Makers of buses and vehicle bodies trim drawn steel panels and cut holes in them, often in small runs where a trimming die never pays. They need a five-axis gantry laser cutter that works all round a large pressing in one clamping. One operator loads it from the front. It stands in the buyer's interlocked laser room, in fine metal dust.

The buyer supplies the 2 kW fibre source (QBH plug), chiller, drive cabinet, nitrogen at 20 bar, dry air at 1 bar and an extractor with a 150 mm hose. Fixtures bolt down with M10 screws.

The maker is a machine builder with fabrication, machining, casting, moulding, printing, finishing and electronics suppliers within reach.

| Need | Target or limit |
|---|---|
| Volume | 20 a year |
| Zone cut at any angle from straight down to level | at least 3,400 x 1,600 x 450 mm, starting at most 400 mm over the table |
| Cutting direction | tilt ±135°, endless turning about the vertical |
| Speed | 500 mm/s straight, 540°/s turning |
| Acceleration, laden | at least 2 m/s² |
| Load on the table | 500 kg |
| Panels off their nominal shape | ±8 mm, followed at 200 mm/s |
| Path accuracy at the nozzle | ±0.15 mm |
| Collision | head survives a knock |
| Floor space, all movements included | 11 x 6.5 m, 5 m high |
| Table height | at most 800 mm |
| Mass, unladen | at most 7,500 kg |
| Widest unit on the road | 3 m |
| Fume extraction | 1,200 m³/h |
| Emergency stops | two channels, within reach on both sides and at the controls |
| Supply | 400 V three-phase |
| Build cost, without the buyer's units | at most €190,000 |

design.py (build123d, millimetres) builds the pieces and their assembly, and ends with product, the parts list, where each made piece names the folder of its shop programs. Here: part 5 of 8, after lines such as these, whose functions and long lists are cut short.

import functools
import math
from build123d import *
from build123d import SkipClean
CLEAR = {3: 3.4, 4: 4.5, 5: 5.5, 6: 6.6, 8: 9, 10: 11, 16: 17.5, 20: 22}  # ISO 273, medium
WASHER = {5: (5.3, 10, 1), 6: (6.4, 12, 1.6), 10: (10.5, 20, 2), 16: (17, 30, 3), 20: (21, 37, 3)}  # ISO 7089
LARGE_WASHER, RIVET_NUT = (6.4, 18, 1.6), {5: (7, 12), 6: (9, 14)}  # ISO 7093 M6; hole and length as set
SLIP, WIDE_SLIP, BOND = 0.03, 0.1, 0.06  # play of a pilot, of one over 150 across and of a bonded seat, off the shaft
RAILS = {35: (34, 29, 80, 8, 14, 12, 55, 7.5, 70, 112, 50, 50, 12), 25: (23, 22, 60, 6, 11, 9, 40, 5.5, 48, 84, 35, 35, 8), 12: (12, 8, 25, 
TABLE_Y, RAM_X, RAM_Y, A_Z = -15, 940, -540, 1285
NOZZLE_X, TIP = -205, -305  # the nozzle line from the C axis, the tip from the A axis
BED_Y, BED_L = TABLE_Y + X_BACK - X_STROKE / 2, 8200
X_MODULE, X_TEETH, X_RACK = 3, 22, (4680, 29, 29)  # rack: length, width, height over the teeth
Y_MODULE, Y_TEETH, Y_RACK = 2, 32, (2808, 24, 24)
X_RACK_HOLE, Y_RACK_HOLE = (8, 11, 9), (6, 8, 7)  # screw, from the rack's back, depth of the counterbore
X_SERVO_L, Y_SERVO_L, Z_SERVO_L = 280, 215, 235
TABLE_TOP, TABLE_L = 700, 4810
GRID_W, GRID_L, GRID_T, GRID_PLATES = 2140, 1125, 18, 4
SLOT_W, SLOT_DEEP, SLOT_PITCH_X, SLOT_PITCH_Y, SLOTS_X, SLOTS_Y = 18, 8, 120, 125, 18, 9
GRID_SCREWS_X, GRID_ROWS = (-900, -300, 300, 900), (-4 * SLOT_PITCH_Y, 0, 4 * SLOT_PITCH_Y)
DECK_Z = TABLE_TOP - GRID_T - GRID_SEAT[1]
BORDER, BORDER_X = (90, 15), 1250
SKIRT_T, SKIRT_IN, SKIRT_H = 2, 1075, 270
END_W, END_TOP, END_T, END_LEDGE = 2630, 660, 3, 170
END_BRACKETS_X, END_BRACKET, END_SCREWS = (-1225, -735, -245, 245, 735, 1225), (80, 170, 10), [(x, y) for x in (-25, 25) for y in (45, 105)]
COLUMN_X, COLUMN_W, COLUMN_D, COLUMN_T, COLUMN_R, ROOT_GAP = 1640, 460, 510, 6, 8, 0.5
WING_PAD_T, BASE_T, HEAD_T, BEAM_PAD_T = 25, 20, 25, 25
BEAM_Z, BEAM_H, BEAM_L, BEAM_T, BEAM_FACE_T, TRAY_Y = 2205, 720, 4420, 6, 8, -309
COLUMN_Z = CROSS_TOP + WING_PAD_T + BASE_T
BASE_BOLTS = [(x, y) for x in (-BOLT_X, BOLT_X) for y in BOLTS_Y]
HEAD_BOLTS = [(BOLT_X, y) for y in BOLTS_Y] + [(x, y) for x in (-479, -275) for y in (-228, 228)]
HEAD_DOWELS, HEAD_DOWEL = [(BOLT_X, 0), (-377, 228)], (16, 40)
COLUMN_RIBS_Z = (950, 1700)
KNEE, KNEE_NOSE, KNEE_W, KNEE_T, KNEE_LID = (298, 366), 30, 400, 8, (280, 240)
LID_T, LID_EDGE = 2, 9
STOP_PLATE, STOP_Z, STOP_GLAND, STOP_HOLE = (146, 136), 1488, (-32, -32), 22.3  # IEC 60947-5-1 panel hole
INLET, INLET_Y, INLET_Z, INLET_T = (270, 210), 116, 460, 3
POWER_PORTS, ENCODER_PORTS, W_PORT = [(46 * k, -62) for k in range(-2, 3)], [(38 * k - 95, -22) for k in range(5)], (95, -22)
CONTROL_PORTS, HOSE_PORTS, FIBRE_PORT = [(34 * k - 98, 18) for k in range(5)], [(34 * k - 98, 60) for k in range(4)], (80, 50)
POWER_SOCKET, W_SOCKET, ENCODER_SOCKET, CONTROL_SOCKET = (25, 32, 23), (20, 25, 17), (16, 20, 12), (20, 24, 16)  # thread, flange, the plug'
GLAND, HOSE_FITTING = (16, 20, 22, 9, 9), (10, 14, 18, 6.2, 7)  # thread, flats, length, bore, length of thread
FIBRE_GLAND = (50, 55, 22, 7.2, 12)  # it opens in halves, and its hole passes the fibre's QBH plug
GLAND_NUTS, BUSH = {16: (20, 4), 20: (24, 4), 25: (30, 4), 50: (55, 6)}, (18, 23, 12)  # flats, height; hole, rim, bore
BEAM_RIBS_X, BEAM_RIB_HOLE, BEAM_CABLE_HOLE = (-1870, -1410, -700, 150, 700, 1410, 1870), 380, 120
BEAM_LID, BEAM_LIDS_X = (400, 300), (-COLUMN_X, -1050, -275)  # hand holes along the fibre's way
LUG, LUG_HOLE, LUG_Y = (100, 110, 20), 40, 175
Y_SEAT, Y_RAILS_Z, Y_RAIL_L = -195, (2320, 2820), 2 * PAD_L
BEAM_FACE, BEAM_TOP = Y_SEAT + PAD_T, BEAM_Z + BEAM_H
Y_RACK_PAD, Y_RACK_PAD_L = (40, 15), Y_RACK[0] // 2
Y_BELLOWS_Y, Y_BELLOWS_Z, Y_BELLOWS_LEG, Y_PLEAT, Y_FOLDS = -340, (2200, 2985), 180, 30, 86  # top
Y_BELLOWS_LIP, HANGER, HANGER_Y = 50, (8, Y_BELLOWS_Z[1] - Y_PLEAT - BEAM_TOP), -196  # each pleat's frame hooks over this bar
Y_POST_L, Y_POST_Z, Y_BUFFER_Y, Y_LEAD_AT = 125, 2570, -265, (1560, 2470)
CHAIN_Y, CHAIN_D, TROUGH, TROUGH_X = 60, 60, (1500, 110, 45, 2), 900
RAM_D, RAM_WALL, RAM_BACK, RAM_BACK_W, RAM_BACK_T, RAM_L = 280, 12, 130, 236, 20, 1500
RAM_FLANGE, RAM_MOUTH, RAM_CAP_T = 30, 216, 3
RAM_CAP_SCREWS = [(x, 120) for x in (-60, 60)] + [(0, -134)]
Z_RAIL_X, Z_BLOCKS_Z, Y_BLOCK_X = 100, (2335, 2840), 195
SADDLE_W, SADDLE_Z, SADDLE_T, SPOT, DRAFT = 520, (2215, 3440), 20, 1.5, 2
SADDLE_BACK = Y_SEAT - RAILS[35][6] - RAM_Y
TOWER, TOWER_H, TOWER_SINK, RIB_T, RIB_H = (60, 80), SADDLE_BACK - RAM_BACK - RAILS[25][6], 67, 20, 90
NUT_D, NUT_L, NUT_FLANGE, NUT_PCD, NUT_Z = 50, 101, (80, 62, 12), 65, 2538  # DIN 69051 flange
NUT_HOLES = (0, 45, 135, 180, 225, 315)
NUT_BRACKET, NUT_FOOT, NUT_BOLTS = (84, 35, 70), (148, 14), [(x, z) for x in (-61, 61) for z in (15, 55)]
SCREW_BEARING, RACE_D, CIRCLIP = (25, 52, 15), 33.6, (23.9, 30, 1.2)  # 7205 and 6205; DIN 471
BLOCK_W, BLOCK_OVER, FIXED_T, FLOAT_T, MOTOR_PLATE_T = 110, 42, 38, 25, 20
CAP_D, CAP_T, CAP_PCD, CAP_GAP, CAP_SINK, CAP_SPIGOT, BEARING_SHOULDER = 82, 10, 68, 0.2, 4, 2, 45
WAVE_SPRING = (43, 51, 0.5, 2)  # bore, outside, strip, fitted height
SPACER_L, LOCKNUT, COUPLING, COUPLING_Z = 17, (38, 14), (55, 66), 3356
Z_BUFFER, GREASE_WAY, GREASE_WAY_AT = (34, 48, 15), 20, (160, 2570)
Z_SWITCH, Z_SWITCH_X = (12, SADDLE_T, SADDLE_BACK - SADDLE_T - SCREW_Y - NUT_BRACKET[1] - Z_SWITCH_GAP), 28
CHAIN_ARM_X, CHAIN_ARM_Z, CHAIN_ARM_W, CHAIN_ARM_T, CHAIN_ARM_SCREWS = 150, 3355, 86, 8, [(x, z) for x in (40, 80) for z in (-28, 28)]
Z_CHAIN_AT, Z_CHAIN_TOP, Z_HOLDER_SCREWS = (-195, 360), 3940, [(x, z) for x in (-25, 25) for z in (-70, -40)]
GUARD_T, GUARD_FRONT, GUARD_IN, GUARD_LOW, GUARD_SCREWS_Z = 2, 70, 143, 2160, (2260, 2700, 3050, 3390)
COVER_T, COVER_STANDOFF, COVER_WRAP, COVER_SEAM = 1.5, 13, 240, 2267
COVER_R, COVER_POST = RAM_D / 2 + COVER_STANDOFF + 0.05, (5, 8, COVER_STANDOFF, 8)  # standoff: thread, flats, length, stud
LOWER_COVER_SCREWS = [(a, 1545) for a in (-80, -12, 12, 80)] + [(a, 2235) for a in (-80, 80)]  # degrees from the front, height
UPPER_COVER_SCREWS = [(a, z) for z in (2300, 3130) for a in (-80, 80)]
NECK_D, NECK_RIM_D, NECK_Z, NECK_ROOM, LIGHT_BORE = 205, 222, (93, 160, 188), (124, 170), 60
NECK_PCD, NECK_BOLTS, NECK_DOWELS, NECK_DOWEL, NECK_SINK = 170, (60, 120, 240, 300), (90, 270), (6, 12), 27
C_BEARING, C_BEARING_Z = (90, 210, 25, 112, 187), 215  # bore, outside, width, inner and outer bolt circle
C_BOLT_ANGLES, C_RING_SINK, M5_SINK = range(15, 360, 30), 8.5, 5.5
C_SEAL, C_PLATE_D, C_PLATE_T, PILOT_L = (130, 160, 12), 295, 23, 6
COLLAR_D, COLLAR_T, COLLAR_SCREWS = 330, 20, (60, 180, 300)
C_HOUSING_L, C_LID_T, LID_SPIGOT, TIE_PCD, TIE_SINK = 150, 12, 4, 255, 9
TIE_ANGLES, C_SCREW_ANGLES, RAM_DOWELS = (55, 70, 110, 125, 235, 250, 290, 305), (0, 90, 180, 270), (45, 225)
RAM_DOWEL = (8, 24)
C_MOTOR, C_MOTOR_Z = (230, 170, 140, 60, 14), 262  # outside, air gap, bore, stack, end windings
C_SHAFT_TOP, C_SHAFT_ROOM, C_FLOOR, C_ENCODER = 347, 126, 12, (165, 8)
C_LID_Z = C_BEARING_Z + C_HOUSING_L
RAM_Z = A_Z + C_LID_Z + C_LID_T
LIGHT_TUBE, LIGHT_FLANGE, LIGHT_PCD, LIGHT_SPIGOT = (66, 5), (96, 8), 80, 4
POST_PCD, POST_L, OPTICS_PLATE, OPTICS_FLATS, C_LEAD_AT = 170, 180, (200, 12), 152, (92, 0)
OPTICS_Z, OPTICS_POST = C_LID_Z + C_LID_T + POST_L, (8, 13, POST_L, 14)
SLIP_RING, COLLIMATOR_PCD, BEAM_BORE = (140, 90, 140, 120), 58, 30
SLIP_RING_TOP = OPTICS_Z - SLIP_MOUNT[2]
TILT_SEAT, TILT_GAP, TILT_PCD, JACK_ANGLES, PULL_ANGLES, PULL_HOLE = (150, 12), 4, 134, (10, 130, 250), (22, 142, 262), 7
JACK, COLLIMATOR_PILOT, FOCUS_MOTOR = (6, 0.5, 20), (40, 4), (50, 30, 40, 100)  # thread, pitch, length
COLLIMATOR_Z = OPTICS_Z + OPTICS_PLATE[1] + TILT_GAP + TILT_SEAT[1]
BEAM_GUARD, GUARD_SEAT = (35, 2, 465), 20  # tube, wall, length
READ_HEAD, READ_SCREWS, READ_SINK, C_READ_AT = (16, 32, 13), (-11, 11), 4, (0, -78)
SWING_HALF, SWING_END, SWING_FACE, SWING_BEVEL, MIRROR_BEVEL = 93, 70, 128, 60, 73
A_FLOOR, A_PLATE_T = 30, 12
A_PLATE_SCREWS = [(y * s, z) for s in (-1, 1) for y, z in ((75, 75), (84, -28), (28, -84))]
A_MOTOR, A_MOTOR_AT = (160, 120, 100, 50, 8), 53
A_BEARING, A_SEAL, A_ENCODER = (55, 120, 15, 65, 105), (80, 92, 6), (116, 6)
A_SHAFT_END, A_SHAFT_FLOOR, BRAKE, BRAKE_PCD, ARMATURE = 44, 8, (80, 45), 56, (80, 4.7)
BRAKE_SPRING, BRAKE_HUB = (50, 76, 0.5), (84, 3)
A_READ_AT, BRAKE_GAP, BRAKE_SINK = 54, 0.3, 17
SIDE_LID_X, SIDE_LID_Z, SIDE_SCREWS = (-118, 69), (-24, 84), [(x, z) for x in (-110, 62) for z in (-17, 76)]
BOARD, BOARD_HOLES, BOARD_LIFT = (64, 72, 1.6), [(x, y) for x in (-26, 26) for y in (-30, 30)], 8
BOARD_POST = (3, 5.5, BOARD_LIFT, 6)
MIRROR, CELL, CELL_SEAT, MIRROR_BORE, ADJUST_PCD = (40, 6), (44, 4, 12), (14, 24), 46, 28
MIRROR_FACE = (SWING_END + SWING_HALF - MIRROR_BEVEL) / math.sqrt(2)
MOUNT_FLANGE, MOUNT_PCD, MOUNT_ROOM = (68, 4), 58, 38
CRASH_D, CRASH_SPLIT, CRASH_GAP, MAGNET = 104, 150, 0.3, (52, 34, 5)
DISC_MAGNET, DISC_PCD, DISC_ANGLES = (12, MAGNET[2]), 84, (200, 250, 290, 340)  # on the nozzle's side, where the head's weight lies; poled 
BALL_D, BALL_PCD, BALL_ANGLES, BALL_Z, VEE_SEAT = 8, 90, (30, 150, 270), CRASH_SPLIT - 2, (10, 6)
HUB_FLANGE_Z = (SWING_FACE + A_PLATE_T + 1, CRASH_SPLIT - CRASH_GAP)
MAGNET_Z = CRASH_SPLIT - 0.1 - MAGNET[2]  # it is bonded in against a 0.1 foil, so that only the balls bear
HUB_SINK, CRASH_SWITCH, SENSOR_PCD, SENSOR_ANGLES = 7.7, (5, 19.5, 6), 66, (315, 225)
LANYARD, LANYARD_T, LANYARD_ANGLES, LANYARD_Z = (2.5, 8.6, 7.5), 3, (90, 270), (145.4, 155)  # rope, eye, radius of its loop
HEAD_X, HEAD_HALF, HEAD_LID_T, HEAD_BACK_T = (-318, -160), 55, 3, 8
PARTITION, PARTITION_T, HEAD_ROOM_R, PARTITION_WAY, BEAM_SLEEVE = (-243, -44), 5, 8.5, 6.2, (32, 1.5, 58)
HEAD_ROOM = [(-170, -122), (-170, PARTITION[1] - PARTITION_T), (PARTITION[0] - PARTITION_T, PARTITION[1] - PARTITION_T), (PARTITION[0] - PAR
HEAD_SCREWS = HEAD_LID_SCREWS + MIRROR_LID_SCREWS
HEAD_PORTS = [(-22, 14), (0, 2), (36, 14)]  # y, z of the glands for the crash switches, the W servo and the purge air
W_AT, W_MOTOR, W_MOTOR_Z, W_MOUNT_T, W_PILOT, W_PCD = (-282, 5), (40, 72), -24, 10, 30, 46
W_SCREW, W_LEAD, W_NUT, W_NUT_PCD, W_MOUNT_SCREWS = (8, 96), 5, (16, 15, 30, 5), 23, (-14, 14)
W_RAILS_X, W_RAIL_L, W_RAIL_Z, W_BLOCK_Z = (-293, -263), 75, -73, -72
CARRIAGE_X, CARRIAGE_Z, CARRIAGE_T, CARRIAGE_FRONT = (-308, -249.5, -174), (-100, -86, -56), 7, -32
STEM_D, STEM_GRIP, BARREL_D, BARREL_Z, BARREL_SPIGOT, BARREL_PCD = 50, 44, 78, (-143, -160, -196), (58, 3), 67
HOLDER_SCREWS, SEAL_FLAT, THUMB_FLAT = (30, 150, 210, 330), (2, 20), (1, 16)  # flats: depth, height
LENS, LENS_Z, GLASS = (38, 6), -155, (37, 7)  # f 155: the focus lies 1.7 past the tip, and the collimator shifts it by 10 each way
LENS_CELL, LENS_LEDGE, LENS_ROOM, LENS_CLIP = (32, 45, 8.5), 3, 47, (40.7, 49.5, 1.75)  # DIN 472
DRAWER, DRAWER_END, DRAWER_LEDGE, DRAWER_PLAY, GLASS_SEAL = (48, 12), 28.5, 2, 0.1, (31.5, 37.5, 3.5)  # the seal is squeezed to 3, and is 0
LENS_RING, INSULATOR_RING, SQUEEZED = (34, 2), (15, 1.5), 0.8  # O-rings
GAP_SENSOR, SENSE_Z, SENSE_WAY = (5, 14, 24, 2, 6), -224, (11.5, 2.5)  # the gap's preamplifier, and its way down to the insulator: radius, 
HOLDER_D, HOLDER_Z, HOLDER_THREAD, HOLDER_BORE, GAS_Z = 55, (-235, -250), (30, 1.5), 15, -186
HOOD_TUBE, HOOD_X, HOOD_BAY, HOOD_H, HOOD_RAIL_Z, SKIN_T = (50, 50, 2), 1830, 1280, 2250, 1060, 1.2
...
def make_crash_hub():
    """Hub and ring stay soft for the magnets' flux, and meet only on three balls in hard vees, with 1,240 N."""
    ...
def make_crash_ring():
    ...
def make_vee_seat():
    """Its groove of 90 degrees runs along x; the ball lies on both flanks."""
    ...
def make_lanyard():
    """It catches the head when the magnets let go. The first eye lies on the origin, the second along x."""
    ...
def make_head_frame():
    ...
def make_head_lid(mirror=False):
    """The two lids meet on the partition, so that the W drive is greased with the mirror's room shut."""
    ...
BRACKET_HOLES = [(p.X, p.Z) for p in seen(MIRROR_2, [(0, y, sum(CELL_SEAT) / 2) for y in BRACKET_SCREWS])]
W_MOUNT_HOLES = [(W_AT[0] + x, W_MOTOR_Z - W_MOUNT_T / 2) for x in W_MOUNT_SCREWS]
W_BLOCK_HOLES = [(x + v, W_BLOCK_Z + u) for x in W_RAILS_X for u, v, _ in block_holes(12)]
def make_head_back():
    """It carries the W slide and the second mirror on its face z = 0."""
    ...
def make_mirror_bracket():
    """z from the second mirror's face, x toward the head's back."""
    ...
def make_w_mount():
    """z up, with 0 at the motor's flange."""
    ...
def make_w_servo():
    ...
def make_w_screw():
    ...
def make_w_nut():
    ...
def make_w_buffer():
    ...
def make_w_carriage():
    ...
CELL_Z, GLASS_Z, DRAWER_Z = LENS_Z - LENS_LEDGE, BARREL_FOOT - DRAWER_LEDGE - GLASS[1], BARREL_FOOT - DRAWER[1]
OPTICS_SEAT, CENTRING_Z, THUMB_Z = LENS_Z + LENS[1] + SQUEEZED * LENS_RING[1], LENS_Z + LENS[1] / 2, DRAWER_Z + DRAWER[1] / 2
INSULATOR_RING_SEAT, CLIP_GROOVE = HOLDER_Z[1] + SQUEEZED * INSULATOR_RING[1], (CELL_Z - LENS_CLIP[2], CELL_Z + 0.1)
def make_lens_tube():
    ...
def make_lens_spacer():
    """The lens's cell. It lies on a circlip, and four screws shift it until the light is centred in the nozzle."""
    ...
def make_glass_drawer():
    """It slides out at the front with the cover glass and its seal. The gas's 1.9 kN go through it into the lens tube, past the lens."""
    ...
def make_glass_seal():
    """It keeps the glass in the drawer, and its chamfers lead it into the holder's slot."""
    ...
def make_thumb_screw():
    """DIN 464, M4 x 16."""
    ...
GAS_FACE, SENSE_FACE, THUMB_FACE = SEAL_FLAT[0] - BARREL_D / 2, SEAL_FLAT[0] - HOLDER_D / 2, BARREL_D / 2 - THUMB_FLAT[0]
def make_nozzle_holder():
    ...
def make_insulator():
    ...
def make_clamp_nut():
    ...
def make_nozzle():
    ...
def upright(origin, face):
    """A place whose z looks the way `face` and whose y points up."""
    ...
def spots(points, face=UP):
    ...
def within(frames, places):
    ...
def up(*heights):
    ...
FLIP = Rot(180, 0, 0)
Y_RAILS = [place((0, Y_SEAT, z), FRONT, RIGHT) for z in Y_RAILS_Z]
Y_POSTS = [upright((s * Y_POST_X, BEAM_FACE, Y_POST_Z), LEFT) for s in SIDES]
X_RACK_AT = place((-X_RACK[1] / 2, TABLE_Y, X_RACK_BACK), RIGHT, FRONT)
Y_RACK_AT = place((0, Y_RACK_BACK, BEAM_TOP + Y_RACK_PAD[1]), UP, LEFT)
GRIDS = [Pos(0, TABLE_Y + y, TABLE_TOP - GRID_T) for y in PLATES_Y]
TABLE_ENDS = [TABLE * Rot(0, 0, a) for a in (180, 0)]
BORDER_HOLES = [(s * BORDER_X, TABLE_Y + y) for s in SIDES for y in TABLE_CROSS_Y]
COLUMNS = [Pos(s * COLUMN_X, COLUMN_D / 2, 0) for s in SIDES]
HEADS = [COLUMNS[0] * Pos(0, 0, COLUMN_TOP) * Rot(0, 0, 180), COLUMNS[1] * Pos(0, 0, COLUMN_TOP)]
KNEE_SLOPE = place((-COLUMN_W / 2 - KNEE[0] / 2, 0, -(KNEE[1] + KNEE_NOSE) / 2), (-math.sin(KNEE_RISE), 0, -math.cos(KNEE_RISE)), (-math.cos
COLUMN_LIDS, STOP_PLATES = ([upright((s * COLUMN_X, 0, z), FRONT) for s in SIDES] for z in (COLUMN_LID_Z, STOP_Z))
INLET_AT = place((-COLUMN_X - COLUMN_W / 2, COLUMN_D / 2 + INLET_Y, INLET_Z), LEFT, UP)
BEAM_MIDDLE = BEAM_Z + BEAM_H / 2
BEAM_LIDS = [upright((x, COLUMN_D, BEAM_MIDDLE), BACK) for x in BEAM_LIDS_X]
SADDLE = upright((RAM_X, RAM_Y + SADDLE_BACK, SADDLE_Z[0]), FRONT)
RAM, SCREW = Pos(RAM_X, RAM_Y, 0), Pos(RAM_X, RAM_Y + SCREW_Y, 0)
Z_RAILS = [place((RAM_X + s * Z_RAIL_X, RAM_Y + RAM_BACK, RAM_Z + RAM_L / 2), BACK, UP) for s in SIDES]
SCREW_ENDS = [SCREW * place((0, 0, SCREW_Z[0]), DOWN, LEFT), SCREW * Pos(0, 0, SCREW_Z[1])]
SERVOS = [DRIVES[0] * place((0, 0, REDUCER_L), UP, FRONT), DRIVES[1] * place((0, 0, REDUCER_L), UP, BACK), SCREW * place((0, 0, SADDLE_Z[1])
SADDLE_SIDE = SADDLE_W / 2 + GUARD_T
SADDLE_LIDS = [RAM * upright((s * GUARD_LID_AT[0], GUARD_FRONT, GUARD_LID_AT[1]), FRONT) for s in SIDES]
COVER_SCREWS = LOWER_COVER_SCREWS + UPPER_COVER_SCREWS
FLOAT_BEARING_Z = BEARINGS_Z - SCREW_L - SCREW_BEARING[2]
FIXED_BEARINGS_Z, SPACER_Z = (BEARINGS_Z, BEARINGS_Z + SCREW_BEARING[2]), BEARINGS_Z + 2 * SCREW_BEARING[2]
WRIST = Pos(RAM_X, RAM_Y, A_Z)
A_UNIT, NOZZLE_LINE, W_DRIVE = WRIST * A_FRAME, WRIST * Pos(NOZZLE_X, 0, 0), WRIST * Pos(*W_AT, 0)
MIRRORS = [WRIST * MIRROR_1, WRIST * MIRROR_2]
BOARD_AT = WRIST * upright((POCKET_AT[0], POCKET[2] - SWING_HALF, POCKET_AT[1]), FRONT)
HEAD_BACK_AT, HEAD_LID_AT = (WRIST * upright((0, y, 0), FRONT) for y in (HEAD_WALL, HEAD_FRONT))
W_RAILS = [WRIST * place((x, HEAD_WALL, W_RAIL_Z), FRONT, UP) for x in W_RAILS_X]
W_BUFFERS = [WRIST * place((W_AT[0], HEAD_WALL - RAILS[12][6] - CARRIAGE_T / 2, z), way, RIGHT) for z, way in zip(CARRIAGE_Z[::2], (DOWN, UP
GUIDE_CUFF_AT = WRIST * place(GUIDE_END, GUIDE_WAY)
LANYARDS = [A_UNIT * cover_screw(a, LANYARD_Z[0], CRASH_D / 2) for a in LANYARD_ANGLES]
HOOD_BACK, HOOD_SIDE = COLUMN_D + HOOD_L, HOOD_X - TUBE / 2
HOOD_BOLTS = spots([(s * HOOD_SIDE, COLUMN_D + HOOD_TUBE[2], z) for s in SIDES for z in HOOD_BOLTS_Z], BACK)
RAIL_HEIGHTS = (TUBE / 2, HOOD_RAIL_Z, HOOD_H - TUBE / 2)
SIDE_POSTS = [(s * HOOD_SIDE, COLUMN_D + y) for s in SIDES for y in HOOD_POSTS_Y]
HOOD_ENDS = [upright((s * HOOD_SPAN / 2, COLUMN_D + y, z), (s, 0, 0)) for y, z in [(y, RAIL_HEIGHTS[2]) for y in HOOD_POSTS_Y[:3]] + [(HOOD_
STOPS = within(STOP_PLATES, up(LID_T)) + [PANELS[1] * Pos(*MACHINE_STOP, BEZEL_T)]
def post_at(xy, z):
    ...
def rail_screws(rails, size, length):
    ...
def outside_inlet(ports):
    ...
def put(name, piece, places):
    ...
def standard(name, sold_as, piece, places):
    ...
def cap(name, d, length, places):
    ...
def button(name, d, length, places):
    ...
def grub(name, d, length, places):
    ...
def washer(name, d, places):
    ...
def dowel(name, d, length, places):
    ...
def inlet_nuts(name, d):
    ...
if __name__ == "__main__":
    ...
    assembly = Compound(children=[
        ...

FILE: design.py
        *put("End bracket", make_end_bracket(), within(TABLE_ENDS, [Pos(x, END_BRACKET_Y, END_TOP - END_T - END_BRACKET[2]) for x in END_BRACKETS_X])),  # End bracket
        *put("X rack", make_rack(X_RACK, X_RACK_HOLE, X_MODULE, TABLE_Y - BED_Y), [X_RACK_AT]),  # X rack
        *cap("X rack screw", X_RACK_HOLE[0], 35, within([X_RACK_AT], spots([(x, X_RACK_HOLE[1], X_RACK[1] - X_RACK_HOLE[2]) for x in rack_holes(X_RACK[0])]))),  # X rack screw
        *put("Grid plate", make_grid_plate(), GRIDS),  # Grid plate
        *cap("Grid screw", 8, 20, within(GRIDS, spots([(x, y, GRID_T - SLOT_DEEP) for x in GRID_SCREWS_X for y in GRID_ROWS]))),  # Grid screw
        *put("Skirt", make_skirt(), [upright((0, TABLE_Y + s * DECK_L / 2, DECK_Z), (0, -s, 0)) for s in SIDES]),  # Skirt
        *put("Border strip", make_border(), [place((s * BORDER_X, TABLE_Y, DECK_Z + SKIRT_T), UP, BACK) for s in SIDES]),  # Border strip
        *put("Border rivet nut", make_rivet_nut(6), spots(on(BORDER_HOLES, DECK_Z))),  # Border rivet nut
        *washer("Border washer", 6, spots(on(BORDER_HOLES, DECK_Z + SKIRT_T + BORDER[1]))),  # Border washer
        *button("Border screw", 6, 30, spots(on(BORDER_HOLES, DECK_Z + SKIRT_T + BORDER[1] + WASHER[6][2]))),  # Border screw
        *put("End cover", make_end_cover(), within(TABLE_ENDS, [upright((-END_W / 2, TABLE_L / 2, END_TOP), RIGHT)])),  # End cover
        *put("Grille", make_grille(), within(TABLE_ENDS, [upright((0, GRID_PLATES * GRID_L / 2, END_TOP + GRILLE_H / 2), FRONT)])),  # Grille
        *button("End cover screw", 6, 12, within(TABLE_ENDS, spots([(at + x, TABLE_L / 2 - y, END_TOP) for at in END_BRACKETS_X for x, y in END_SCREWS]))),  # End cover screw
        # columns
        *put("Column base", make_column_base(), within(COLUMNS, up(COLUMN_Z - BASE_T))),  # Column base
        *put("Left column front", make_column_front(-1), within(COLUMNS[:1], up(COLUMN_Z))),  # Left column front
        *put("Left column back", make_column_back(-1), within(COLUMNS[:1], up(COLUMN_Z))),  # Left column back
        *put("Right column front", make_column_front(1), within(COLUMNS[1:], up(COLUMN_Z))),  # Right column front
        *put("Right column back", make_column_back(1), within(COLUMNS[1:], up(COLUMN_Z))),  # Right column back
        *put("Column rib", make_column_rib(), within(COLUMNS, up(*COLUMN_RIBS_Z))),  # Column rib
        *put("Column head", make_column_head(), HEADS),  # Column head
        *put("Knee cheek", make_knee_cheek(), within(HEADS, [upright((-COLUMN_W / 2, s * (KNEE_W - KNEE_T) / 2, 0), BACK) for s in SIDES])),  # Knee cheek
        *put("Knee slope", make_knee_slope(), within(HEADS, [KNEE_SLOPE])),  # Knee slope
        *washer("Column washer", 20, within(COLUMNS, spots(on(BASE_BOLTS, COLUMN_Z)))),  # Column washer
        *cap("Column bolt", 20, 45, within(COLUMNS, spots(on(BASE_BOLTS, COLUMN_Z + WASHER[20][2])))),  # Column bolt
        *put("Knee lid", make_knee_lid(), within(HEADS, [KNEE_SLOPE])),  # Knee lid
        *put("Column lid", make_column_lid(), COLUMN_LIDS),  # Column lid
        *put("Stop plate", make_stop_plate(), STOP_PLATES[:1]),  # Stop plate
        *put("Pendant plate", make_stop_plate(gland=True), STOP_PLATES[1:]),  # Pendant plate

        *put("Inlet plate", make_inlet_plate(), [INLET_AT]),  # Inlet plate
        *button("Lid screw", 5, 10, within(within(HEADS, [KNEE_SLOPE]), spots(on(lid_screws(KNEE_LID), LID_T))) + within(COLUMN_LIDS, spots(on(COLUMN_LID_SCREWS, LID_T))) + within(STOP_PLATES, spots(on(lid_screws(STOP_PLATE), LID_T))) + within([INLET_AT], spots(on(lid_screws(INLET), INLET_T))) + within(BEAM_LIDS, spots(on(lid_screws(BEAM_LID), LID_T)))),  # Lid screw
        *put("Emergency stop body", make_stop_body(), STOPS),  # Emergency stop body
        *put("Emergency stop button", make_stop_head(), STOPS),  # Emergency stop button
        *put("Emergency stop nut", make_nut(22, 27, 5), within(STOPS, [Pos(0, 0, -LID_T) * FLIP])),  # Emergency stop nut
        *put("Pendant gland", make_fitting(*GLAND), [STOP_PLATES[1] * Pos(*STOP_GLAND, LID_T)]),  # Pendant gland
        *put("Pendant gland nut", make_nut(16, *GLAND_NUTS[16]), [STOP_PLATES[1] * Pos(*STOP_GLAND, 0) * FLIP]),  # Pendant gland nut
        *put("Inlet socket", make_socket(*POWER_SOCKET), outside_inlet(POWER_PORTS)),  # Inlet socket
        *put("W socket", make_socket(*W_SOCKET), outside_inlet([W_PORT])),  # W socket
        *put("Encoder socket", make_socket(*ENCODER_SOCKET), outside_inlet(ENCODER_PORTS)),  # Encoder socket
        *put("Control socket", make_socket(*CONTROL_SOCKET), outside_inlet(CONTROL_PORTS)),  # Control socket
        *put("Fibre gland", make_fitting(*FIBRE_GLAND), outside_inlet([FIBRE_PORT])),  # Fibre gland
        *put("Inlet gland", make_fitting(*GLAND), outside_inlet(HOSE_PORTS)),  # Inlet gland
        *inlet_nuts("Inlet gland nut", GLAND[0]),  # Inlet gland nut
        *inlet_nuts("Inlet locknut", POWER_SOCKET[0]),  # Inlet locknut
        *inlet_nuts("Socket locknut", CONTROL_SOCKET[0]),  # Socket locknut
        *inlet_nuts("Fibre gland nut", FIBRE_GLAND[0]),  # Fibre gland nut
        *put("Cable bush", make_bush(), [COLUMNS[0] * place(LAMP_LEAD_AT, BACK)] + spots([(s * Y_LEAD_AT[0], BEAM_FACE, Y_LEAD_AT[1]) for s in SIDES], FRONT)),  # Cable bush
        *washer("Earth washer", 6, [COLUMNS[0] * place(EARTH_AT, LEFT)]),  # Earth washer
        *cap("Earth screw", 6, 12, [COLUMNS[0] * place(EARTH_AT, LEFT) * Pos(0, 0, WASHER[6][2])]),  # Earth screw
        # crossbeam
        *put("Beam pad", make_beam_pad(), within(HEADS, up(HEAD_T))),  # Beam pad
        *put("Beam bottom", make_beam_bottom(), up(BEAM_Z)),  # Beam bottom
        *put("Beam face", make_beam_face(), [upright((0, BEAM_FACE + BEAM_FACE_T, BEAM_MIDDLE), FRONT)]),  # Beam face
        *put("Beam back", make_beam_back(), [upright((0, COLUMN_D, BEAM_MIDDLE), FRONT)]),  # Beam back
        *put("Beam diaphragm", make_beam_rib(), [upright((x, COLUMN_D - BEAM_T - BEAM_ROOM / 2, BEAM_MIDDLE), RIGHT) for x in BEAM_RIBS_X]),  # Beam diaphragm
        *put("Beam top", make_beam_top(), up(BEAM_TOP - BEAM_T)),  # Beam top
        *put("Beam end plate", make_beam_end(), [upright((s * (BEAM_L + BEAM_T) / 2, 0, BEAM_Z), RIGHT) for s in SIDES]),  # Beam end plate
        *put("Y rack pad", make_y_rack_pad(), [Y_RACK_AT * Pos(x, Y_RACK_HOLE[1], -Y_RACK_PAD[1]) for x in row(Y_RACK_PAD_L, 2)]),  # Y rack pad
        *put("Bellows hanger", make_bellows_hanger(), [Pos(0, HANGER_Y, BEAM_TOP)]),  # Bellows hanger
        *put("Lifting lug", make_lifting_lug(), [upright((s * BEAM_RIBS_X[-2], LUG_Y, BEAM_TOP), RIGHT) for s in SIDES]),  # Lifting lug
        *put("Beam lid", make_beam_lid(), BEAM_LIDS),  # Beam lid
        *put("Y buffer post", make_y_buffer_post(), Y_POSTS),  # Y buffer post
        *put("Chain trough", make_trough(), [upright((TROUGH_X - TROUGH[0] / 2, CHAIN_Y, BEAM_TOP), RIGHT)]),  # Chain trough
        *dowel("Beam dowel", *HEAD_DOWEL, within(HEADS, spots(on(HEAD_DOWELS, HEAD_T - HEAD_DOWEL[1] / 2)))),  # Beam dowel
        *cap("Beam bolt", 20, 45, within(HEADS, spots(on(HEAD_BOLTS, 0), DOWN))),  # Beam bolt
        *put("Y rail", make_rail(35, Y_RAIL_L), Y_RAILS),  # Y rail
        *cap("Y rail screw", 8, 30, rail_screws(Y_RAILS, 35, Y_RAIL_L)),  # Y rail screw
        *put("Y block", make_block(35), within(Y_RAILS, [Pos(RAM_X + s * Y_BLOCK_X, 0, 0) for s in SIDES])),  # Y block
        *put("Y rack", make_rack(Y_RACK, Y_RACK_HOLE, Y_MODULE, -RAM_X), [Y_RACK_AT]),  # Y rack
        *cap("Y rack screw", Y_RACK_HOLE[0], 30, within([Y_RACK_AT], spots([(x, Y_RACK_HOLE[1], Y_RACK[1] - Y_RACK_HOLE[2]) for x in rack_holes(Y_RACK[0])]))),  # Y rack screw
        *put("Y left bellows", make_y_bellows(BEAM_L / 2 + RAM_X - SADDLE_SIDE), [upright((-BEAM_L / 2, Y_BELLOWS_Y, Y_BELLOWS_Z[1]), RIGHT)]),  # Y left bellows
        *put("Y right bellows", make_y_bellows(BEAM_L / 2 - RAM_X - SADDLE_SIDE), [upright((RAM_X + SADDLE_SIDE, Y_BELLOWS_Y, Y_BELLOWS_Z[1]), RIGHT)]),  # Y right bellows
        # saddle and Z drive
        *put("Saddle", make_saddle(), [SADDLE]),  # Saddle
        *cap("Saddle screw", 8, 30, within([SADDLE], spots(on(Y_BLOCK_HOLES, SADDLE_T - SPOT)))),  # Saddle screw
        *put("Z block", make_block(25), within(Z_RAILS, [Pos(z - RAM_Z - RAM_L / 2, 0, 0) for z in Z_BLOCKS_Z])),  # Z block
        *cap("Z block screw", 6, 60, within([SADDLE], spots([(x + u, y + v, TOWER_SINK) for x, y in TOWERS for u, v, _ in block_holes(25)], DOWN))),  # Z block screw
        *put("Floating bearing housing", make_floating_housing(), SCREW_ENDS[:1]),  # Floating bearing housing
        *put("Fixed bearing housing", make_fixed_housing(), SCREW_ENDS[1:]),  # Fixed bearing housing
        *put("Z motor plate", make_z_motor_plate(), within([SCREW], up(SADDLE_Z[1] - MOTOR_PLATE_T))),  # Z motor plate
        *cap("Housing screw", 8, 40, within([SADDLE], spots(SEAT_HOLES, DOWN))),  # Housing screw
        *put("Bearing cap", make_bearing_cap(), SCREW_ENDS),  # Bearing cap
        *cap("Bearing cap screw", 6, 16, within(SCREW_ENDS, spots(around(CAP_PCD, DIAGONALS, CAP_SINK - CAP_GAP - CAP_T), DOWN))),  # Bearing cap screw
        *put("Z ball screw", make_ball_screw(), within([SCREW], up(BEARINGS_Z))),  # Z ball screw
        *put("Z ball nut", make_ball_nut(), within([SCREW], up(NUT_Z))),  # Z ball nut
        *put("Fixed bearing inner ring", make_ring(SCREW_BEARING[0], RACE_D, SCREW_BEARING[2]), within([SCREW], up(*FIXED_BEARINGS_Z))),  # Fixed bearing inner ring
        *put("Fixed bearing outer ring", make_ring(RACE_D + 0.2, *SCREW_BEARING[1:]), within([SCREW], up(*FIXED_BEARINGS_Z))),  # Fixed bearing outer ring
        *put("Floating bearing inner ring", make_ring(SCREW_BEARING[0], RACE_D, SCREW_BEARING[2]), within([SCREW], up(FLOAT_BEARING_Z))),  # Floating bearing inner ring
        *put("Floating bearing outer ring", make_ring(RACE_D + 0.2, *SCREW_BEARING[1:]), within([SCREW], up(FLOAT_BEARING_Z))),  # Floating bearing outer ring
        *put("Circlip", make_circlip(*CIRCLIP, 3), within([SCREW], up(FLOAT_BEARING_Z - CIRCLIP[2]))),  # Circlip
        *put("Wave spring", make_wave_spring(), within([SCREW], up(FLOAT_BEARING_Z - WAVE_SPRING[3]))),  # Wave spring
        *put("Bearing spacer", make_bearing_spacer(), within([SCREW], up(SPACER_Z))),  # Bearing spacer
        *put("Locknut", make_locknut(), within([SCREW], up(SPACER_Z + SPACER_L))),  # Locknut
        *put("Z coupling", make_coupling(), within([SCREW], up(COUPLING_Z))),  # Z coupling
        *put("Z buffer", make_ring(*Z_BUFFER), within(SCREW_ENDS, up(-CAP_GAP - CAP_T - Z_BUFFER[2]))),  # Z buffer
        *put("Z limit switch", make_switch(*Z_SWITCH), within([SADDLE], spots(Z_SWITCH_HOLES))),  # Z limit switch
        *put("Z servo", make_servo(Z_SERVO_L), SERVOS[2:]),  # Z servo
        *put("Z servo rotor", make_servo_rotor(), SERVOS[2:]),  # Z servo rotor
        *put("Left saddle cover", make_saddle_cover(-1), within([RAM], up(GUARD_LOW))),  # Left saddle cover
        *put("Right saddle cover", make_saddle_cover(1), within([RAM], up(GUARD_LOW))),  # Right saddle cover
        *button("Saddle cover screw", 5, 12, [RAM * place((s * SADDLE_SIDE, SADDLE_BACK - SADDLE_T / 2, z), (s, 0, 0)) for s in SIDES for z in GUARD_SCREWS_Z]),  # Saddle cover screw
        *put("Saddle lid", make_saddle_lid(), SADDLE_LIDS),  # Saddle lid
        *standard("Saddle lid screw", "TAPPING 4.8x13", make_panel_screw(), within(SADDLE_LIDS, spots(GUARD_LID_SCREWS))),  # Saddle lid screw
        *put("Y chain arm", make_chain_arm(), [RAM * Pos(CHAIN_ARM_X, SADDLE_BACK, CHAIN_ARM_Z - CHAIN_ARM_W / 2)]),  # Y chain arm
        *put("Z chain holder", make_z_chain_holder(), [RAM * upright((Z_CHAIN_AT[0] - CHAIN_ARM_W / 2, SADDLE_BACK, SADDLE_Z[1]), RIGHT)]),  # Z chain holder
        *cap("Chain bracket screw", 6, 25, within([SADDLE], spots(on(CHAIN_ARM_HOLES + Z_HOLDER_HOLES, -CHAIN_ARM_T), DOWN))),  # Chain bracket screw
        # ram
        *put("Ram", make_ram(), within([RAM], up(RAM_Z))),  # Ram
        *put("Z rail", make_rail(25, RAM_L), Z_RAILS),  # Z rail
        *cap("Z rail screw", 6, 25, rail_screws(Z_RAILS, 25, RAM_L)),  # Z rail screw
        *put("Nut bracket", make_nut_bracket(), within([SCREW], up(NUT_Z + NUT_FLANGE[2]))),  # Nut bracket
        *cap("Nut bracket screw", 8, 30, within([RAM], spots([(x, RAM_BACK + NUT_FOOT[1], NUT_Z + NUT_FLANGE[2] + z) for x, z in NUT_BOLTS], BACK))),  # Nut bracket screw
        *cap("Ball nut screw", 8, 25, within([SCREW], spots(around(NUT_PCD, NUT_HOLES, NUT_Z), DOWN))),  # Ball nut screw
        *put("Ram cap", make_ram_cap(), within([RAM], up(RAM_Z + RAM_L))),  # Ram cap
        *button("Ram cap screw", 5, 12, within([RAM], spots(on(RAM_CAP_SCREWS, RAM_Z + RAM_L + RAM_CAP_T)))),  # Ram cap screw
        *put("Cover standoff", make_standoff(*COVER_POST), [RAM * cover_screw(a, z, RAM_D / 2) for a, z in COVER_SCREWS]),  # Cover standoff
        *put("Lower ram cover", make_ram_cover(LOWER_COVER_Z, LOWER_COVER_SCREWS), within([RAM], up(LOWER_COVER_Z[0]))),  # Lower ram cover
        *put("Upper ram cover", make_ram_cover(UPPER_COVER_Z, UPPER_COVER_SCREWS), within([RAM], up(UPPER_COVER_Z[0]))),  # Upper ram cover
        *button("Ram cover screw", 5, 10, [RAM * cover_screw(a, z, COVER_R + COVER_T) for a, z in COVER_SCREWS]),  # Ram cover screw
        # C unit
        *put("C bearing plate", make_c_plate(), [WRIST]),  # C bearing plate
        *put("C seal", make_lip_seal(C_SEAL), within([WRIST], up(C_PLATE_Z))),  # C seal
        *put("C bearing outer ring", make_outer_ring(C_BEARING, 8, C_BOLT_ANGLES, C_RING_SINK), within([WRIST], up(C_BEARING_Z))),  # C bearing outer ring
        *put("C bearing inner ring", make_inner_ring(C_BEARING, CLEAR[8], C_BOLT_ANGLES), within([WRIST], up(C_BEARING_Z))),  # C bearing inner ring
        *cap("C bearing screw", 8, 30, within([WRIST], spots(on(C_OUTER_BOLTS, C_TOP - C_RING_SINK)))),  # C bearing screw
        *put("C housing", make_c_housing(), [WRIST]),  # C housing
        *put("C lid", make_c_lid(), [WRIST]),  # C lid
        *cap("C plate screw", 5, 25, within([WRIST], spots(around(TIE_PCD, C_SCREW_ANGLES, C_PLATE_Z + TIE_SINK), DOWN))),  # C plate screw
        *cap("C lid screw", 5, 16, within([WRIST], spots(around(TIE_PCD, C_SCREW_ANGLES, C_LID_Z + C_LID_T / 2)))),  # C lid screw
        *cap("Tie screw", 8, 190, within([WRIST], spots(around(TIE_PCD, TIE_ANGLES, C_PLATE_Z + TIE_SINK), DOWN))),  # Tie screw
        *dowel("Ram dowel", *RAM_DOWEL, within([WRIST], spots(around(TIE_PCD, RAM_DOWELS, C_LID_Z)))),  # Ram dowel
        *put("Collar", make_collar(), within([WRIST], up(C_BEARING_Z))),  # Collar
        *grub("Collar screw", 6, 25, [WRIST * cover_screw(a, C_BEARING_Z + COLLAR_T / 2, RAM_D / 2 + 25) for a in COLLAR_SCREWS]),  # Collar screw
        *put("C stator", make_stator(C_MOTOR), within([WRIST], up(C_MOTOR_Z))),  # C stator
        *put("C windings", make_windings(C_MOTOR), [WRIST * Pos(0, 0, C_MOTOR_Z) * FLIP, WRIST * Pos(0, 0, C_MOTOR_Z + C_MOTOR[3])]),  # C windings
        *put("C rotor", make_rotor(C_MOTOR), within([WRIST], up(C_MOTOR_Z))),  # C rotor
        *put("C shaft", make_c_shaft(), [WRIST]),  # C shaft
        *cap("C shaft screw", 8, 55, within([WRIST], spots(on(C_INNER_BOLTS, C_TOP + C_FLOOR)))),  # C shaft screw
        *put("C encoder ring", make_ring(C_MOTOR[2], *C_ENCODER), within([WRIST], up(C_SHAFT_TOP - C_ENCODER[1]))),  # C encoder ring
        *put("C encoder head", make_read_head(False), [WRIST * place((*C_READ_AT, C_LID_Z - LID_SPIGOT), DOWN, BACK)]),  # C encoder head
        *cap("C encoder screw", 3, 25, within([WRIST], spots(read_head_holes(C_READ_AT, C_LID_Z + C_LID_T)))),  # C encoder screw
        *put("Light tube", make_light_tube(), [WRIST]),  # Light tube
        *cap("Light tube screw", 4, 16, within([WRIST], spots(around(LIGHT_PCD, DIAGONALS, C_TOP + C_FLOOR + LIGHT_FLANGE[1])))),  # Light tube screw
        *put("Beam guard", make_beam_guard(), within([WRIST], up(SWING_HALF - GUARD_SEAT))),  # Beam guard
        *put("Optics post", make_standoff(*OPTICS_POST), within([WRIST], spots(around(POST_PCD, DIAGONALS, C_LID_Z + C_LID_T)))),  # Optics post
        *put("Optics plate", make_optics_plate(), within([WRIST], up(OPTICS_Z))),  # Optics plate
        *cap("Optics plate screw", 8, 25, within([WRIST], spots(around(POST_PCD, DIAGONALS, OPTICS_Z + OPTICS_PLATE[1])))),  # Optics plate screw
        *put("Slip ring stator", make_slip_ring_stator(), within([WRIST], up(SLIP_RING_TOP))),  # Slip ring stator
        *put("Slip ring rotor", make_slip_ring_rotor(), within([WRIST], up(SLIP_RING_TOP))),  # Slip ring rotor
        *put("Slip ring mount", make_slip_ring_mount(), within([WRIST], spots(around(SLIP_RING[3], 4, SLIP_RING_TOP)))),  # Slip ring mount
        *button("Slip ring screw", 5, 16, within([WRIST], spots(around(SLIP_RING[3], 4, OPTICS_Z + OPTICS_PLATE[1])))),  # Slip ring screw
        *grub("Slip ring set screw", 6, 16, [WRIST * place((LIGHT_TUBE[0] / 2 + 16, 0, SLIP_RING_TOP - SLIP_RING[2] - 8), RIGHT)]),  # Slip ring set screw
        *put("Collimator seat", make_collimator_seat(), within([WRIST], up(COLLIMATOR_Z - TILT_SEAT[1]))),  # Collimator seat
        *put("Seat adjusting screw", make_set_screw(JACK[0], JACK[2]), within([WRIST], spots(around(TILT_PCD, JACK_ANGLES, OPTICS_Z + OPTICS_PLATE[1] + JACK[2])))),  # Seat adjusting screw
        *washer("Seat washer", 5, within([WRIST], spots(around(TILT_PCD, PULL_ANGLES, COLLIMATOR_Z)))),  # Seat washer
        *cap("Seat pull screw", 5, 30, within([WRIST], spots(around(TILT_PCD, PULL_ANGLES, COLLIMATOR_Z + WASHER[5][2])))),  # Seat pull screw
        *put("Collimator", make_collimator(), within([WRIST], up(COLLIMATOR_Z))),  # Collimator
        *cap("Collimator screw", 4, 16, within([WRIST], spots(around(COLLIMATOR_PCD, DIAGONALS, COLLIMATOR_Z + 8)))),  # Collimator screw
        # neck, swing housing and A unit
        *put("Neck", make_neck(), [WRIST]),  # Neck
        *put("Hose guide", make_guide_tube(), [WRIST]),  # Hose guide
        *put("Hose cuff", make_guide_cuff(), [GUIDE_CUFF_AT]),  # Hose cuff
        *put("Swing housing", make_swing_housing(), [WRIST]),  # Swing housing
        *dowel("Neck dowel", 6, 20, within([WRIST], spots(around(NECK_PCD, NECK_DOWELS, SWING_HALF - 10)))),  # Neck dowel
        *cap("Neck screw", 6, 80, within([WRIST], spots(around(NECK_PCD, NECK_BOLTS, NECK_Z[2] - NECK_SINK)))),  # Neck screw
        *put("Side lid", make_side_lid(), [WRIST * upright((0, s * (SWING_HALF + LID_T / 2), 0), FRONT) for s in SIDES]),  # Side lid
        *button("Side lid screw", 4, 8, [WRIST * place((x, s * (SWING_HALF + LID_T), z), (0, s, 0)) for s in SIDES for x, z in SIDE_SCREWS]),  # Side lid screw
        *put("Board standoff", make_standoff(*BOARD_POST), within([BOARD_AT], spots(on(BOARD_HOLES, 0)))),  # Board standoff
        *put("Gap sensor board", make_board(), within([BOARD_AT], up(BOARD_LIFT))),  # Gap sensor board
        *cap("Board screw", 3, 6, within([BOARD_AT], spots(on(BOARD_HOLES, BOARD_LIFT + BOARD[2])))),  # Board screw
        *put("Mirror mount", make_mirror_mount(), MIRRORS[:1]),  # Mirror mount
        *cap("Mirror mount screw", 4, 12, within(MIRRORS[:1], spots(around(MOUNT_PCD, DIAGONALS, MIRROR_FACE + MOUNT_FLANGE[1])))),  # Mirror mount screw
        *put("Mirror cell", make_mirror_cell(), MIRRORS),  # Mirror cell
        *put("Mirror", make_glass(*MIRROR), MIRRORS),  # Mirror
        *cap("Mirror pull screw", 4, 16, within(MIRRORS, up(CELL_SEAT[1]))),  # Mirror pull screw
        *grub("Mirror adjusting screw", 4, 12, within(MIRRORS, spots(around(ADJUST_PCD, 3, CELL_SEAT[1])))),  # Mirror adjusting screw
        *put("A brake", make_brake_magnet(), within([A_UNIT], up(A_FLOOR))),  # A brake
        *put("A brake armature", make_ring(BEAM_BORE + 2, *ARMATURE), within([A_UNIT], up(ARMATURE_Z))),  # A brake armature
        *put("A brake spring", make_ring(*BRAKE_SPRING), within([A_UNIT], up(ARMATURE_Z + ARMATURE[1]))),  # A brake spring
        *put("A brake hub", make_ring(BEAM_BORE + 2, BRAKE_HUB[0] - BOND, BRAKE_HUB[1]), within([A_UNIT], up(BRAKE_HUB_Z))),  # A brake hub
        *cap("A brake screw", 4, 35, within([A_UNIT], spots(around(BRAKE_PCD, DIAGONALS, A_FLOOR + BRAKE[1] - BRAKE_SINK)))),  # A brake screw
        *put("A encoder head", make_read_head(True), [A_UNIT * place((0, -A_READ_AT, A_FLOOR), UP, BACK)]),  # A encoder head
        *cap("A encoder screw", 3, 16, within([A_UNIT], spots(read_head_holes((0, -A_READ_AT), A_FLOOR + READ_HEAD[2] - READ_SINK)))),  # A encoder screw
        *put("A encoder ring", make_ring(A_MOTOR[2], *A_ENCODER), within([A_UNIT], up(A_SHAFT_END))),  # A encoder ring
        *put("A stator", make_stator(A_MOTOR), within([A_UNIT], up(A_MOTOR_AT))),  # A stator
        *put("A windings", make_windings(A_MOTOR), [A_UNIT * Pos(0, 0, A_MOTOR_AT) * FLIP, A_UNIT * Pos(0, 0, A_STACK_END)]),  # A windings
        *put("A rotor", make_rotor(A_MOTOR), within([A_UNIT], up(A_MOTOR_AT))),  # A rotor
        *put("A shaft", make_a_shaft(), [A_UNIT]),  # A shaft
        *cap("A shaft screw", 5, 16, within([A_UNIT], spots(around(A_BEARING[3], DIAGONALS, A_BEARING_Z - A_SHAFT_FLOOR), DOWN))),  # A shaft screw
        *put("A bearing outer ring", make_outer_ring(A_BEARING, 5, 8, M5_SINK), [A_UNIT * Pos(0, 0, SWING_FACE) * FLIP]),  # A bearing outer ring
        *put("A bearing inner ring", make_inner_ring(A_BEARING, 5, 8), within([A_UNIT], up(A_BEARING_Z))),  # A bearing inner ring
        *cap("A bearing screw", 5, 20, within([A_UNIT], spots(around(A_BEARING[4], 8, A_BEARING_Z + M5_SINK), DOWN))),  # A bearing screw
        *put("A bearing plate", make_a_plate(), [A_UNIT]),  # A bearing plate
        *cap("A plate screw", 5, 16, within([A_UNIT], spots(on(A_PLATE_SCREWS, SWING_FACE + A_PLATE_T - M5_SINK)))),  # A plate screw
        *put("A seal", make_lip_seal(A_SEAL), within([A_UNIT], up(SWING_FACE + A_PLATE_T - A_SEAL[2]))),  # A seal
        *put("A buffer", make_a_buffer(), within([A_UNIT], spots(PLATE_BUFFERS) + spots(HEAD_BUFFER, DOWN))),  # A buffer
        *put("Crash hub", make_crash_hub(), [A_UNIT]),  # Crash hub
        *cap("Crash hub screw", 5, 25, within([A_UNIT], spots(around(A_BEARING[3], 4, HUB_FLANGE_Z[1] - HUB_SINK)))),  # Crash hub screw
        *put("Crash magnet", make_ring(MAGNET[1], MAGNET[0], MAGNET[2]), within([A_UNIT], up(MAGNET_Z))),  # Crash magnet
        *standard("Disc magnet", f"MAGNET {DISC_MAGNET[0]}x{DISC_MAGNET[1]}", make_disc_magnet(), within([A_UNIT], spots(around(DISC_PCD, DISC_ANGLES, MAGNET_Z)))),  # Disc magnet
        *standard("Crash ball", f"BALL {BALL_D}", make_ball(), within([A_UNIT], spots(around(BALL_PCD, BALL_ANGLES, BALL_Z)))),  # Crash ball
        # cutting head
        *put("Crash ring", make_crash_ring(), [A_UNIT]),  # Crash ring
        *cap("Crash ring screw", 5, 12, within([A_UNIT], spots(around(A_BEARING[3], 4, CRASH_SPLIT + M5_SINK), DOWN))),  # Crash ring screw
        *put("Vee seat", make_vee_seat(), [A_UNIT * Rot(0, 0, a) * Pos(BALL_PCD / 2, 0, CRASH_SPLIT) for a in BALL_ANGLES]),  # Vee seat
        *put("Lanyard", make_lanyard(), LANYARDS),  # Lanyard
        *button("Lanyard screw", 4, 10, within(LANYARDS, [Pos(z - LANYARD_Z[0], 0, LANYARD_T) for z in LANYARD_Z])),  # Lanyard screw
        *put("Crash switch", make_switch(*CRASH_SWITCH), within([A_UNIT], spots(around(SENSOR_PCD, SENSOR_ANGLES, -HEAD_ROOM[0][0])))),  # Crash switch
        *put("Head frame", make_head_frame(), [WRIST]),  # Head frame

        *put("Head back", make_head_back(), [HEAD_BACK_AT]),  # Head back
        *put("Head lid", make_head_lid(), [HEAD_LID_AT]),  # Head lid
        *put("Mirror lid", make_head_lid(mirror=True), [HEAD_LID_AT]),  # Mirror lid
        *put("Beam sleeve", make_beam_guard(BEAM_SLEEVE), within([NOZZLE_LINE], up(PARTITION[1] - BEAM_SLEEVE[2]))),  # Beam sleeve
        *button("Head back screw", 3, 16, within([HEAD_BACK_AT], spots(on(HEAD_SCREWS, -HEAD_BACK_T), DOWN))),  # Head back screw
        *button("Head lid screw", 3, 10, within([HEAD_LID_AT], spots(on(HEAD_SCREWS, HEAD_LID_T)))),  # Head lid screw
        *put("Head gland", make_fitting(*HOSE_FITTING), within([WRIST], spots([(HEAD_X[0], y, z) for y, z in HEAD_PORTS], LEFT))),  # Head gland
        *put("Head fitting", make_fitting(*HOSE_FITTING), [NOZZLE_LINE * place((GAS_FACE, 0, GAS_Z), LEFT)]),  # Head fitting
        *put("Mirror bracket", make_mirror_bracket(), MIRRORS[1:]),  # Mirror bracket
        *put("W motor mount", make_w_mount(), within([W_DRIVE], up(W_MOTOR_Z))),  # W motor mount
        *button("Head bracket screw", 4, 16, within([HEAD_BACK_AT], spots(on(BRACKET_HOLES + W_MOUNT_HOLES, -HEAD_BACK_T), DOWN))),  # Head bracket screw
        *put("W servo", make_w_servo(), within([W_DRIVE], up(W_MOTOR_Z))),  # W servo
        *put("W ball screw", make_w_screw(), within([W_DRIVE], up(W_MOTOR_Z))),  # W ball screw
        *put("W ball nut", make_w_nut(), within([W_DRIVE], up(CARRIAGE_Z[0]))),  # W ball nut
        *cap("W servo screw", 3, 16, within([W_DRIVE], spots(around(W_PCD, DIAGONALS, W_MOTOR_Z - W_MOUNT_T), DOWN))),  # W servo screw
        *cap("W nut screw", 3, 12, within([W_DRIVE], spots(around(W_NUT_PCD, DIAGONALS, CARRIAGE_Z[0] - W_NUT[3]), DOWN))),  # W nut screw
        *put("W rail", make_rail(12, W_RAIL_L), W_RAILS),  # W rail
        *cap("W rail screw", 3, 10, rail_screws(W_RAILS, 12, W_RAIL_L)),  # W rail screw
        *put("W block", make_block(12), within(W_RAILS, [Pos(W_BLOCK_Z - W_RAIL_Z, 0, 0)])),  # W block
        *put("W carriage", make_w_carriage(), [WRIST]),  # W carriage
        *cap("W carriage screw", 3, 10, within([HEAD_BACK_AT], spots(on(W_BLOCK_HOLES, RAILS[12][6] + CARRIAGE_T)))),  # W carriage screw
        *put("W buffer", make_w_buffer(), W_BUFFERS),  # W buffer
        *put("Lens tube", make_lens_tube(), [NOZZLE_LINE]),  # Lens tube
        *grub("Lens tube screw", 6, 10, [NOZZLE_LINE * place((0, -(STEM_GRIP - SLIP) / 2 - 10, sum(CARRIAGE_Z[:2]) / 2), FRONT)]),  # Lens tube screw
        *standard("Lens O-ring", "ORING 34x2", make_o_ring(*LENS_RING), within([NOZZLE_LINE], up((LENS_Z + LENS[1] + OPTICS_SEAT) / 2))),  # Lens O-ring
        *put("Focusing lens", make_lens(), within([NOZZLE_LINE], up(LENS_Z))),  # Focusing lens
        *put("Lens spacer", make_lens_spacer(), within([NOZZLE_LINE], up(CELL_Z))),  # Lens spacer
        *put("Lens circlip", make_circlip(*LENS_CLIP, 8), within([NOZZLE_LINE], up(CELL_Z - LENS_CLIP[2]))),  # Lens circlip
        *grub("Centring screw", 4, 16, [NOZZLE_LINE * cover_screw(a, CENTRING_Z, LENS_CELL[1] / 2 + 16) for a in range(0, 360, 90)]),  # Centring screw
        *put("Glass drawer", make_glass_drawer(), [NOZZLE_LINE]),  # Glass drawer
        *put("Drawer screw", make_thumb_screw(), [NOZZLE_LINE * place((0, THUMB_FACE, THUMB_Z), BACK)]),  # Drawer screw
        *put("Cover glass", make_glass(*GLASS), within([NOZZLE_LINE], up(GLASS_Z))),  # Cover glass
        *put("Glass seal", make_glass_seal(), within([NOZZLE_LINE], up((DRAWER_Z + GLASS_Z - GLASS_SEAL[2]) / 2))),  # Glass seal
        *standard("Insulator O-ring", "ORING 15x1.5", make_o_ring(*INSULATOR_RING), within([NOZZLE_LINE], up((HOLDER_Z[1] + INSULATOR_RING_SEAT) / 2))),  # Insulator O-ring
        *put("Gap preamplifier", make_fitting(*GAP_SENSOR), [NOZZLE_LINE * place((SENSE_FACE, 0, SENSE_Z), LEFT)]),  # Gap preamplifier
        *put("Nozzle holder", make_nozzle_holder(), [NOZZLE_LINE]),  # Nozzle holder
        *cap("Nozzle holder screw", 4, 45, within([NOZZLE_LINE], spots(around(BARREL_PCD, HOLDER_SCREWS, BARREL_Z[2]), DOWN))),  # Nozzle holder screw
        *put("Ceramic insulator", make_insulator(), within([NOZZLE_LINE], up(HOLDER_Z[1]))),  # Ceramic insulator
        *put("Insulator nut", make_clamp_nut(), [NOZZLE_LINE]),  # Insulator nut
        *put("Nozzle", make_nozzle(), within([NOZZLE_LINE], up(TIP))),  # Nozzle
        # hood
        *put("Hood side rail", make_hood_side_rail(), [place((s * HOOD_SIDE, COLUMN_D + HOOD_L / 2, z), UP, (0, -s, 0)) for s in SIDES for z in RAIL_HEIGHTS[::2]]),  # Hood side rail
        *put("Hood side mid rail", make_hood_side_mid_rail(), [place((s * HOOD_SIDE, COLUMN_D + HOOD_L / 2, HOOD_RAIL_Z), UP, (0, -s, 0)) for s in SIDES]),  # Hood side mid rail
        *put("Hood back rail", make_hood_back_rail(), [Pos(0, HOOD_BACK - TUBE / 2, RAIL_HEIGHTS[0])]),  # Hood back rail
        *put("Hood back mid rail", make_hood_back_mid_rail(), [Pos(0, HOOD_BACK - TUBE / 2, RAIL_HEIGHTS[1])]),  # Hood back mid rail
        *put("Hood back top rail", make_hood_back_top_rail(), [Pos(0, HOOD_BACK - TUBE / 2, RAIL_HEIGHTS[2])]),  # Hood back top rail
        *put("Hood lower post", make_lower_post(), [post_at(xy, TUBE + LOWER_POST_L / 2) for xy in SIDE_POSTS + [(x, HOOD_BACK - TUBE / 2) for x in HOOD_BACK_POSTS]]),  # Hood lower post
        *put("Hood upper post", make_upper_post(), [post_at(xy, UPPER_POST_Z) for xy in SIDE_POSTS[1:4] + SIDE_POSTS[5:] + [(x, HOOD_BACK - TUBE / 2) for x in row(HOOD_BACK_BAY, 2)]]),  # Hood upper post
        *put("Hood front post", make_door_post(), [post_at(xy, UPPER_POST_Z) for xy in SIDE_POSTS[::4]]),  # Hood front post
        *put("Roof bow", make_roof_bow(), [Pos(0, COLUMN_D + y, RAIL_HEIGHTS[2]) for y in HOOD_POSTS_Y[:3]]),  # Roof bow
        *put("Lintel", make_lintel(), [Pos(0, COLUMN_D + TUBE / 2, LINTEL_Z)]),  # Lintel
        *put("Lintel end plate", make_lintel_end_plate(), HOOD_ENDS[:2]),  # Lintel end plate
        *put("Hood end plate", make_hood_end_plate(), HOOD_ENDS[2:]),  # Hood end plate
        *cap("Hood frame screw", 6, 12, within(HOOD_ENDS, spots([(0, y, HOOD_END_T + HOOD_TUBE[2]) for y in HOOD_END_SCREWS]))),  # Hood frame screw
        *put("Hood washer", make_ring(*LARGE_WASHER), HOOD_BOLTS),  # Hood washer
        *cap("Hood bolt", 6, 12, within(HOOD_BOLTS, up(LARGE_WASHER[2]))),  # Hood bolt
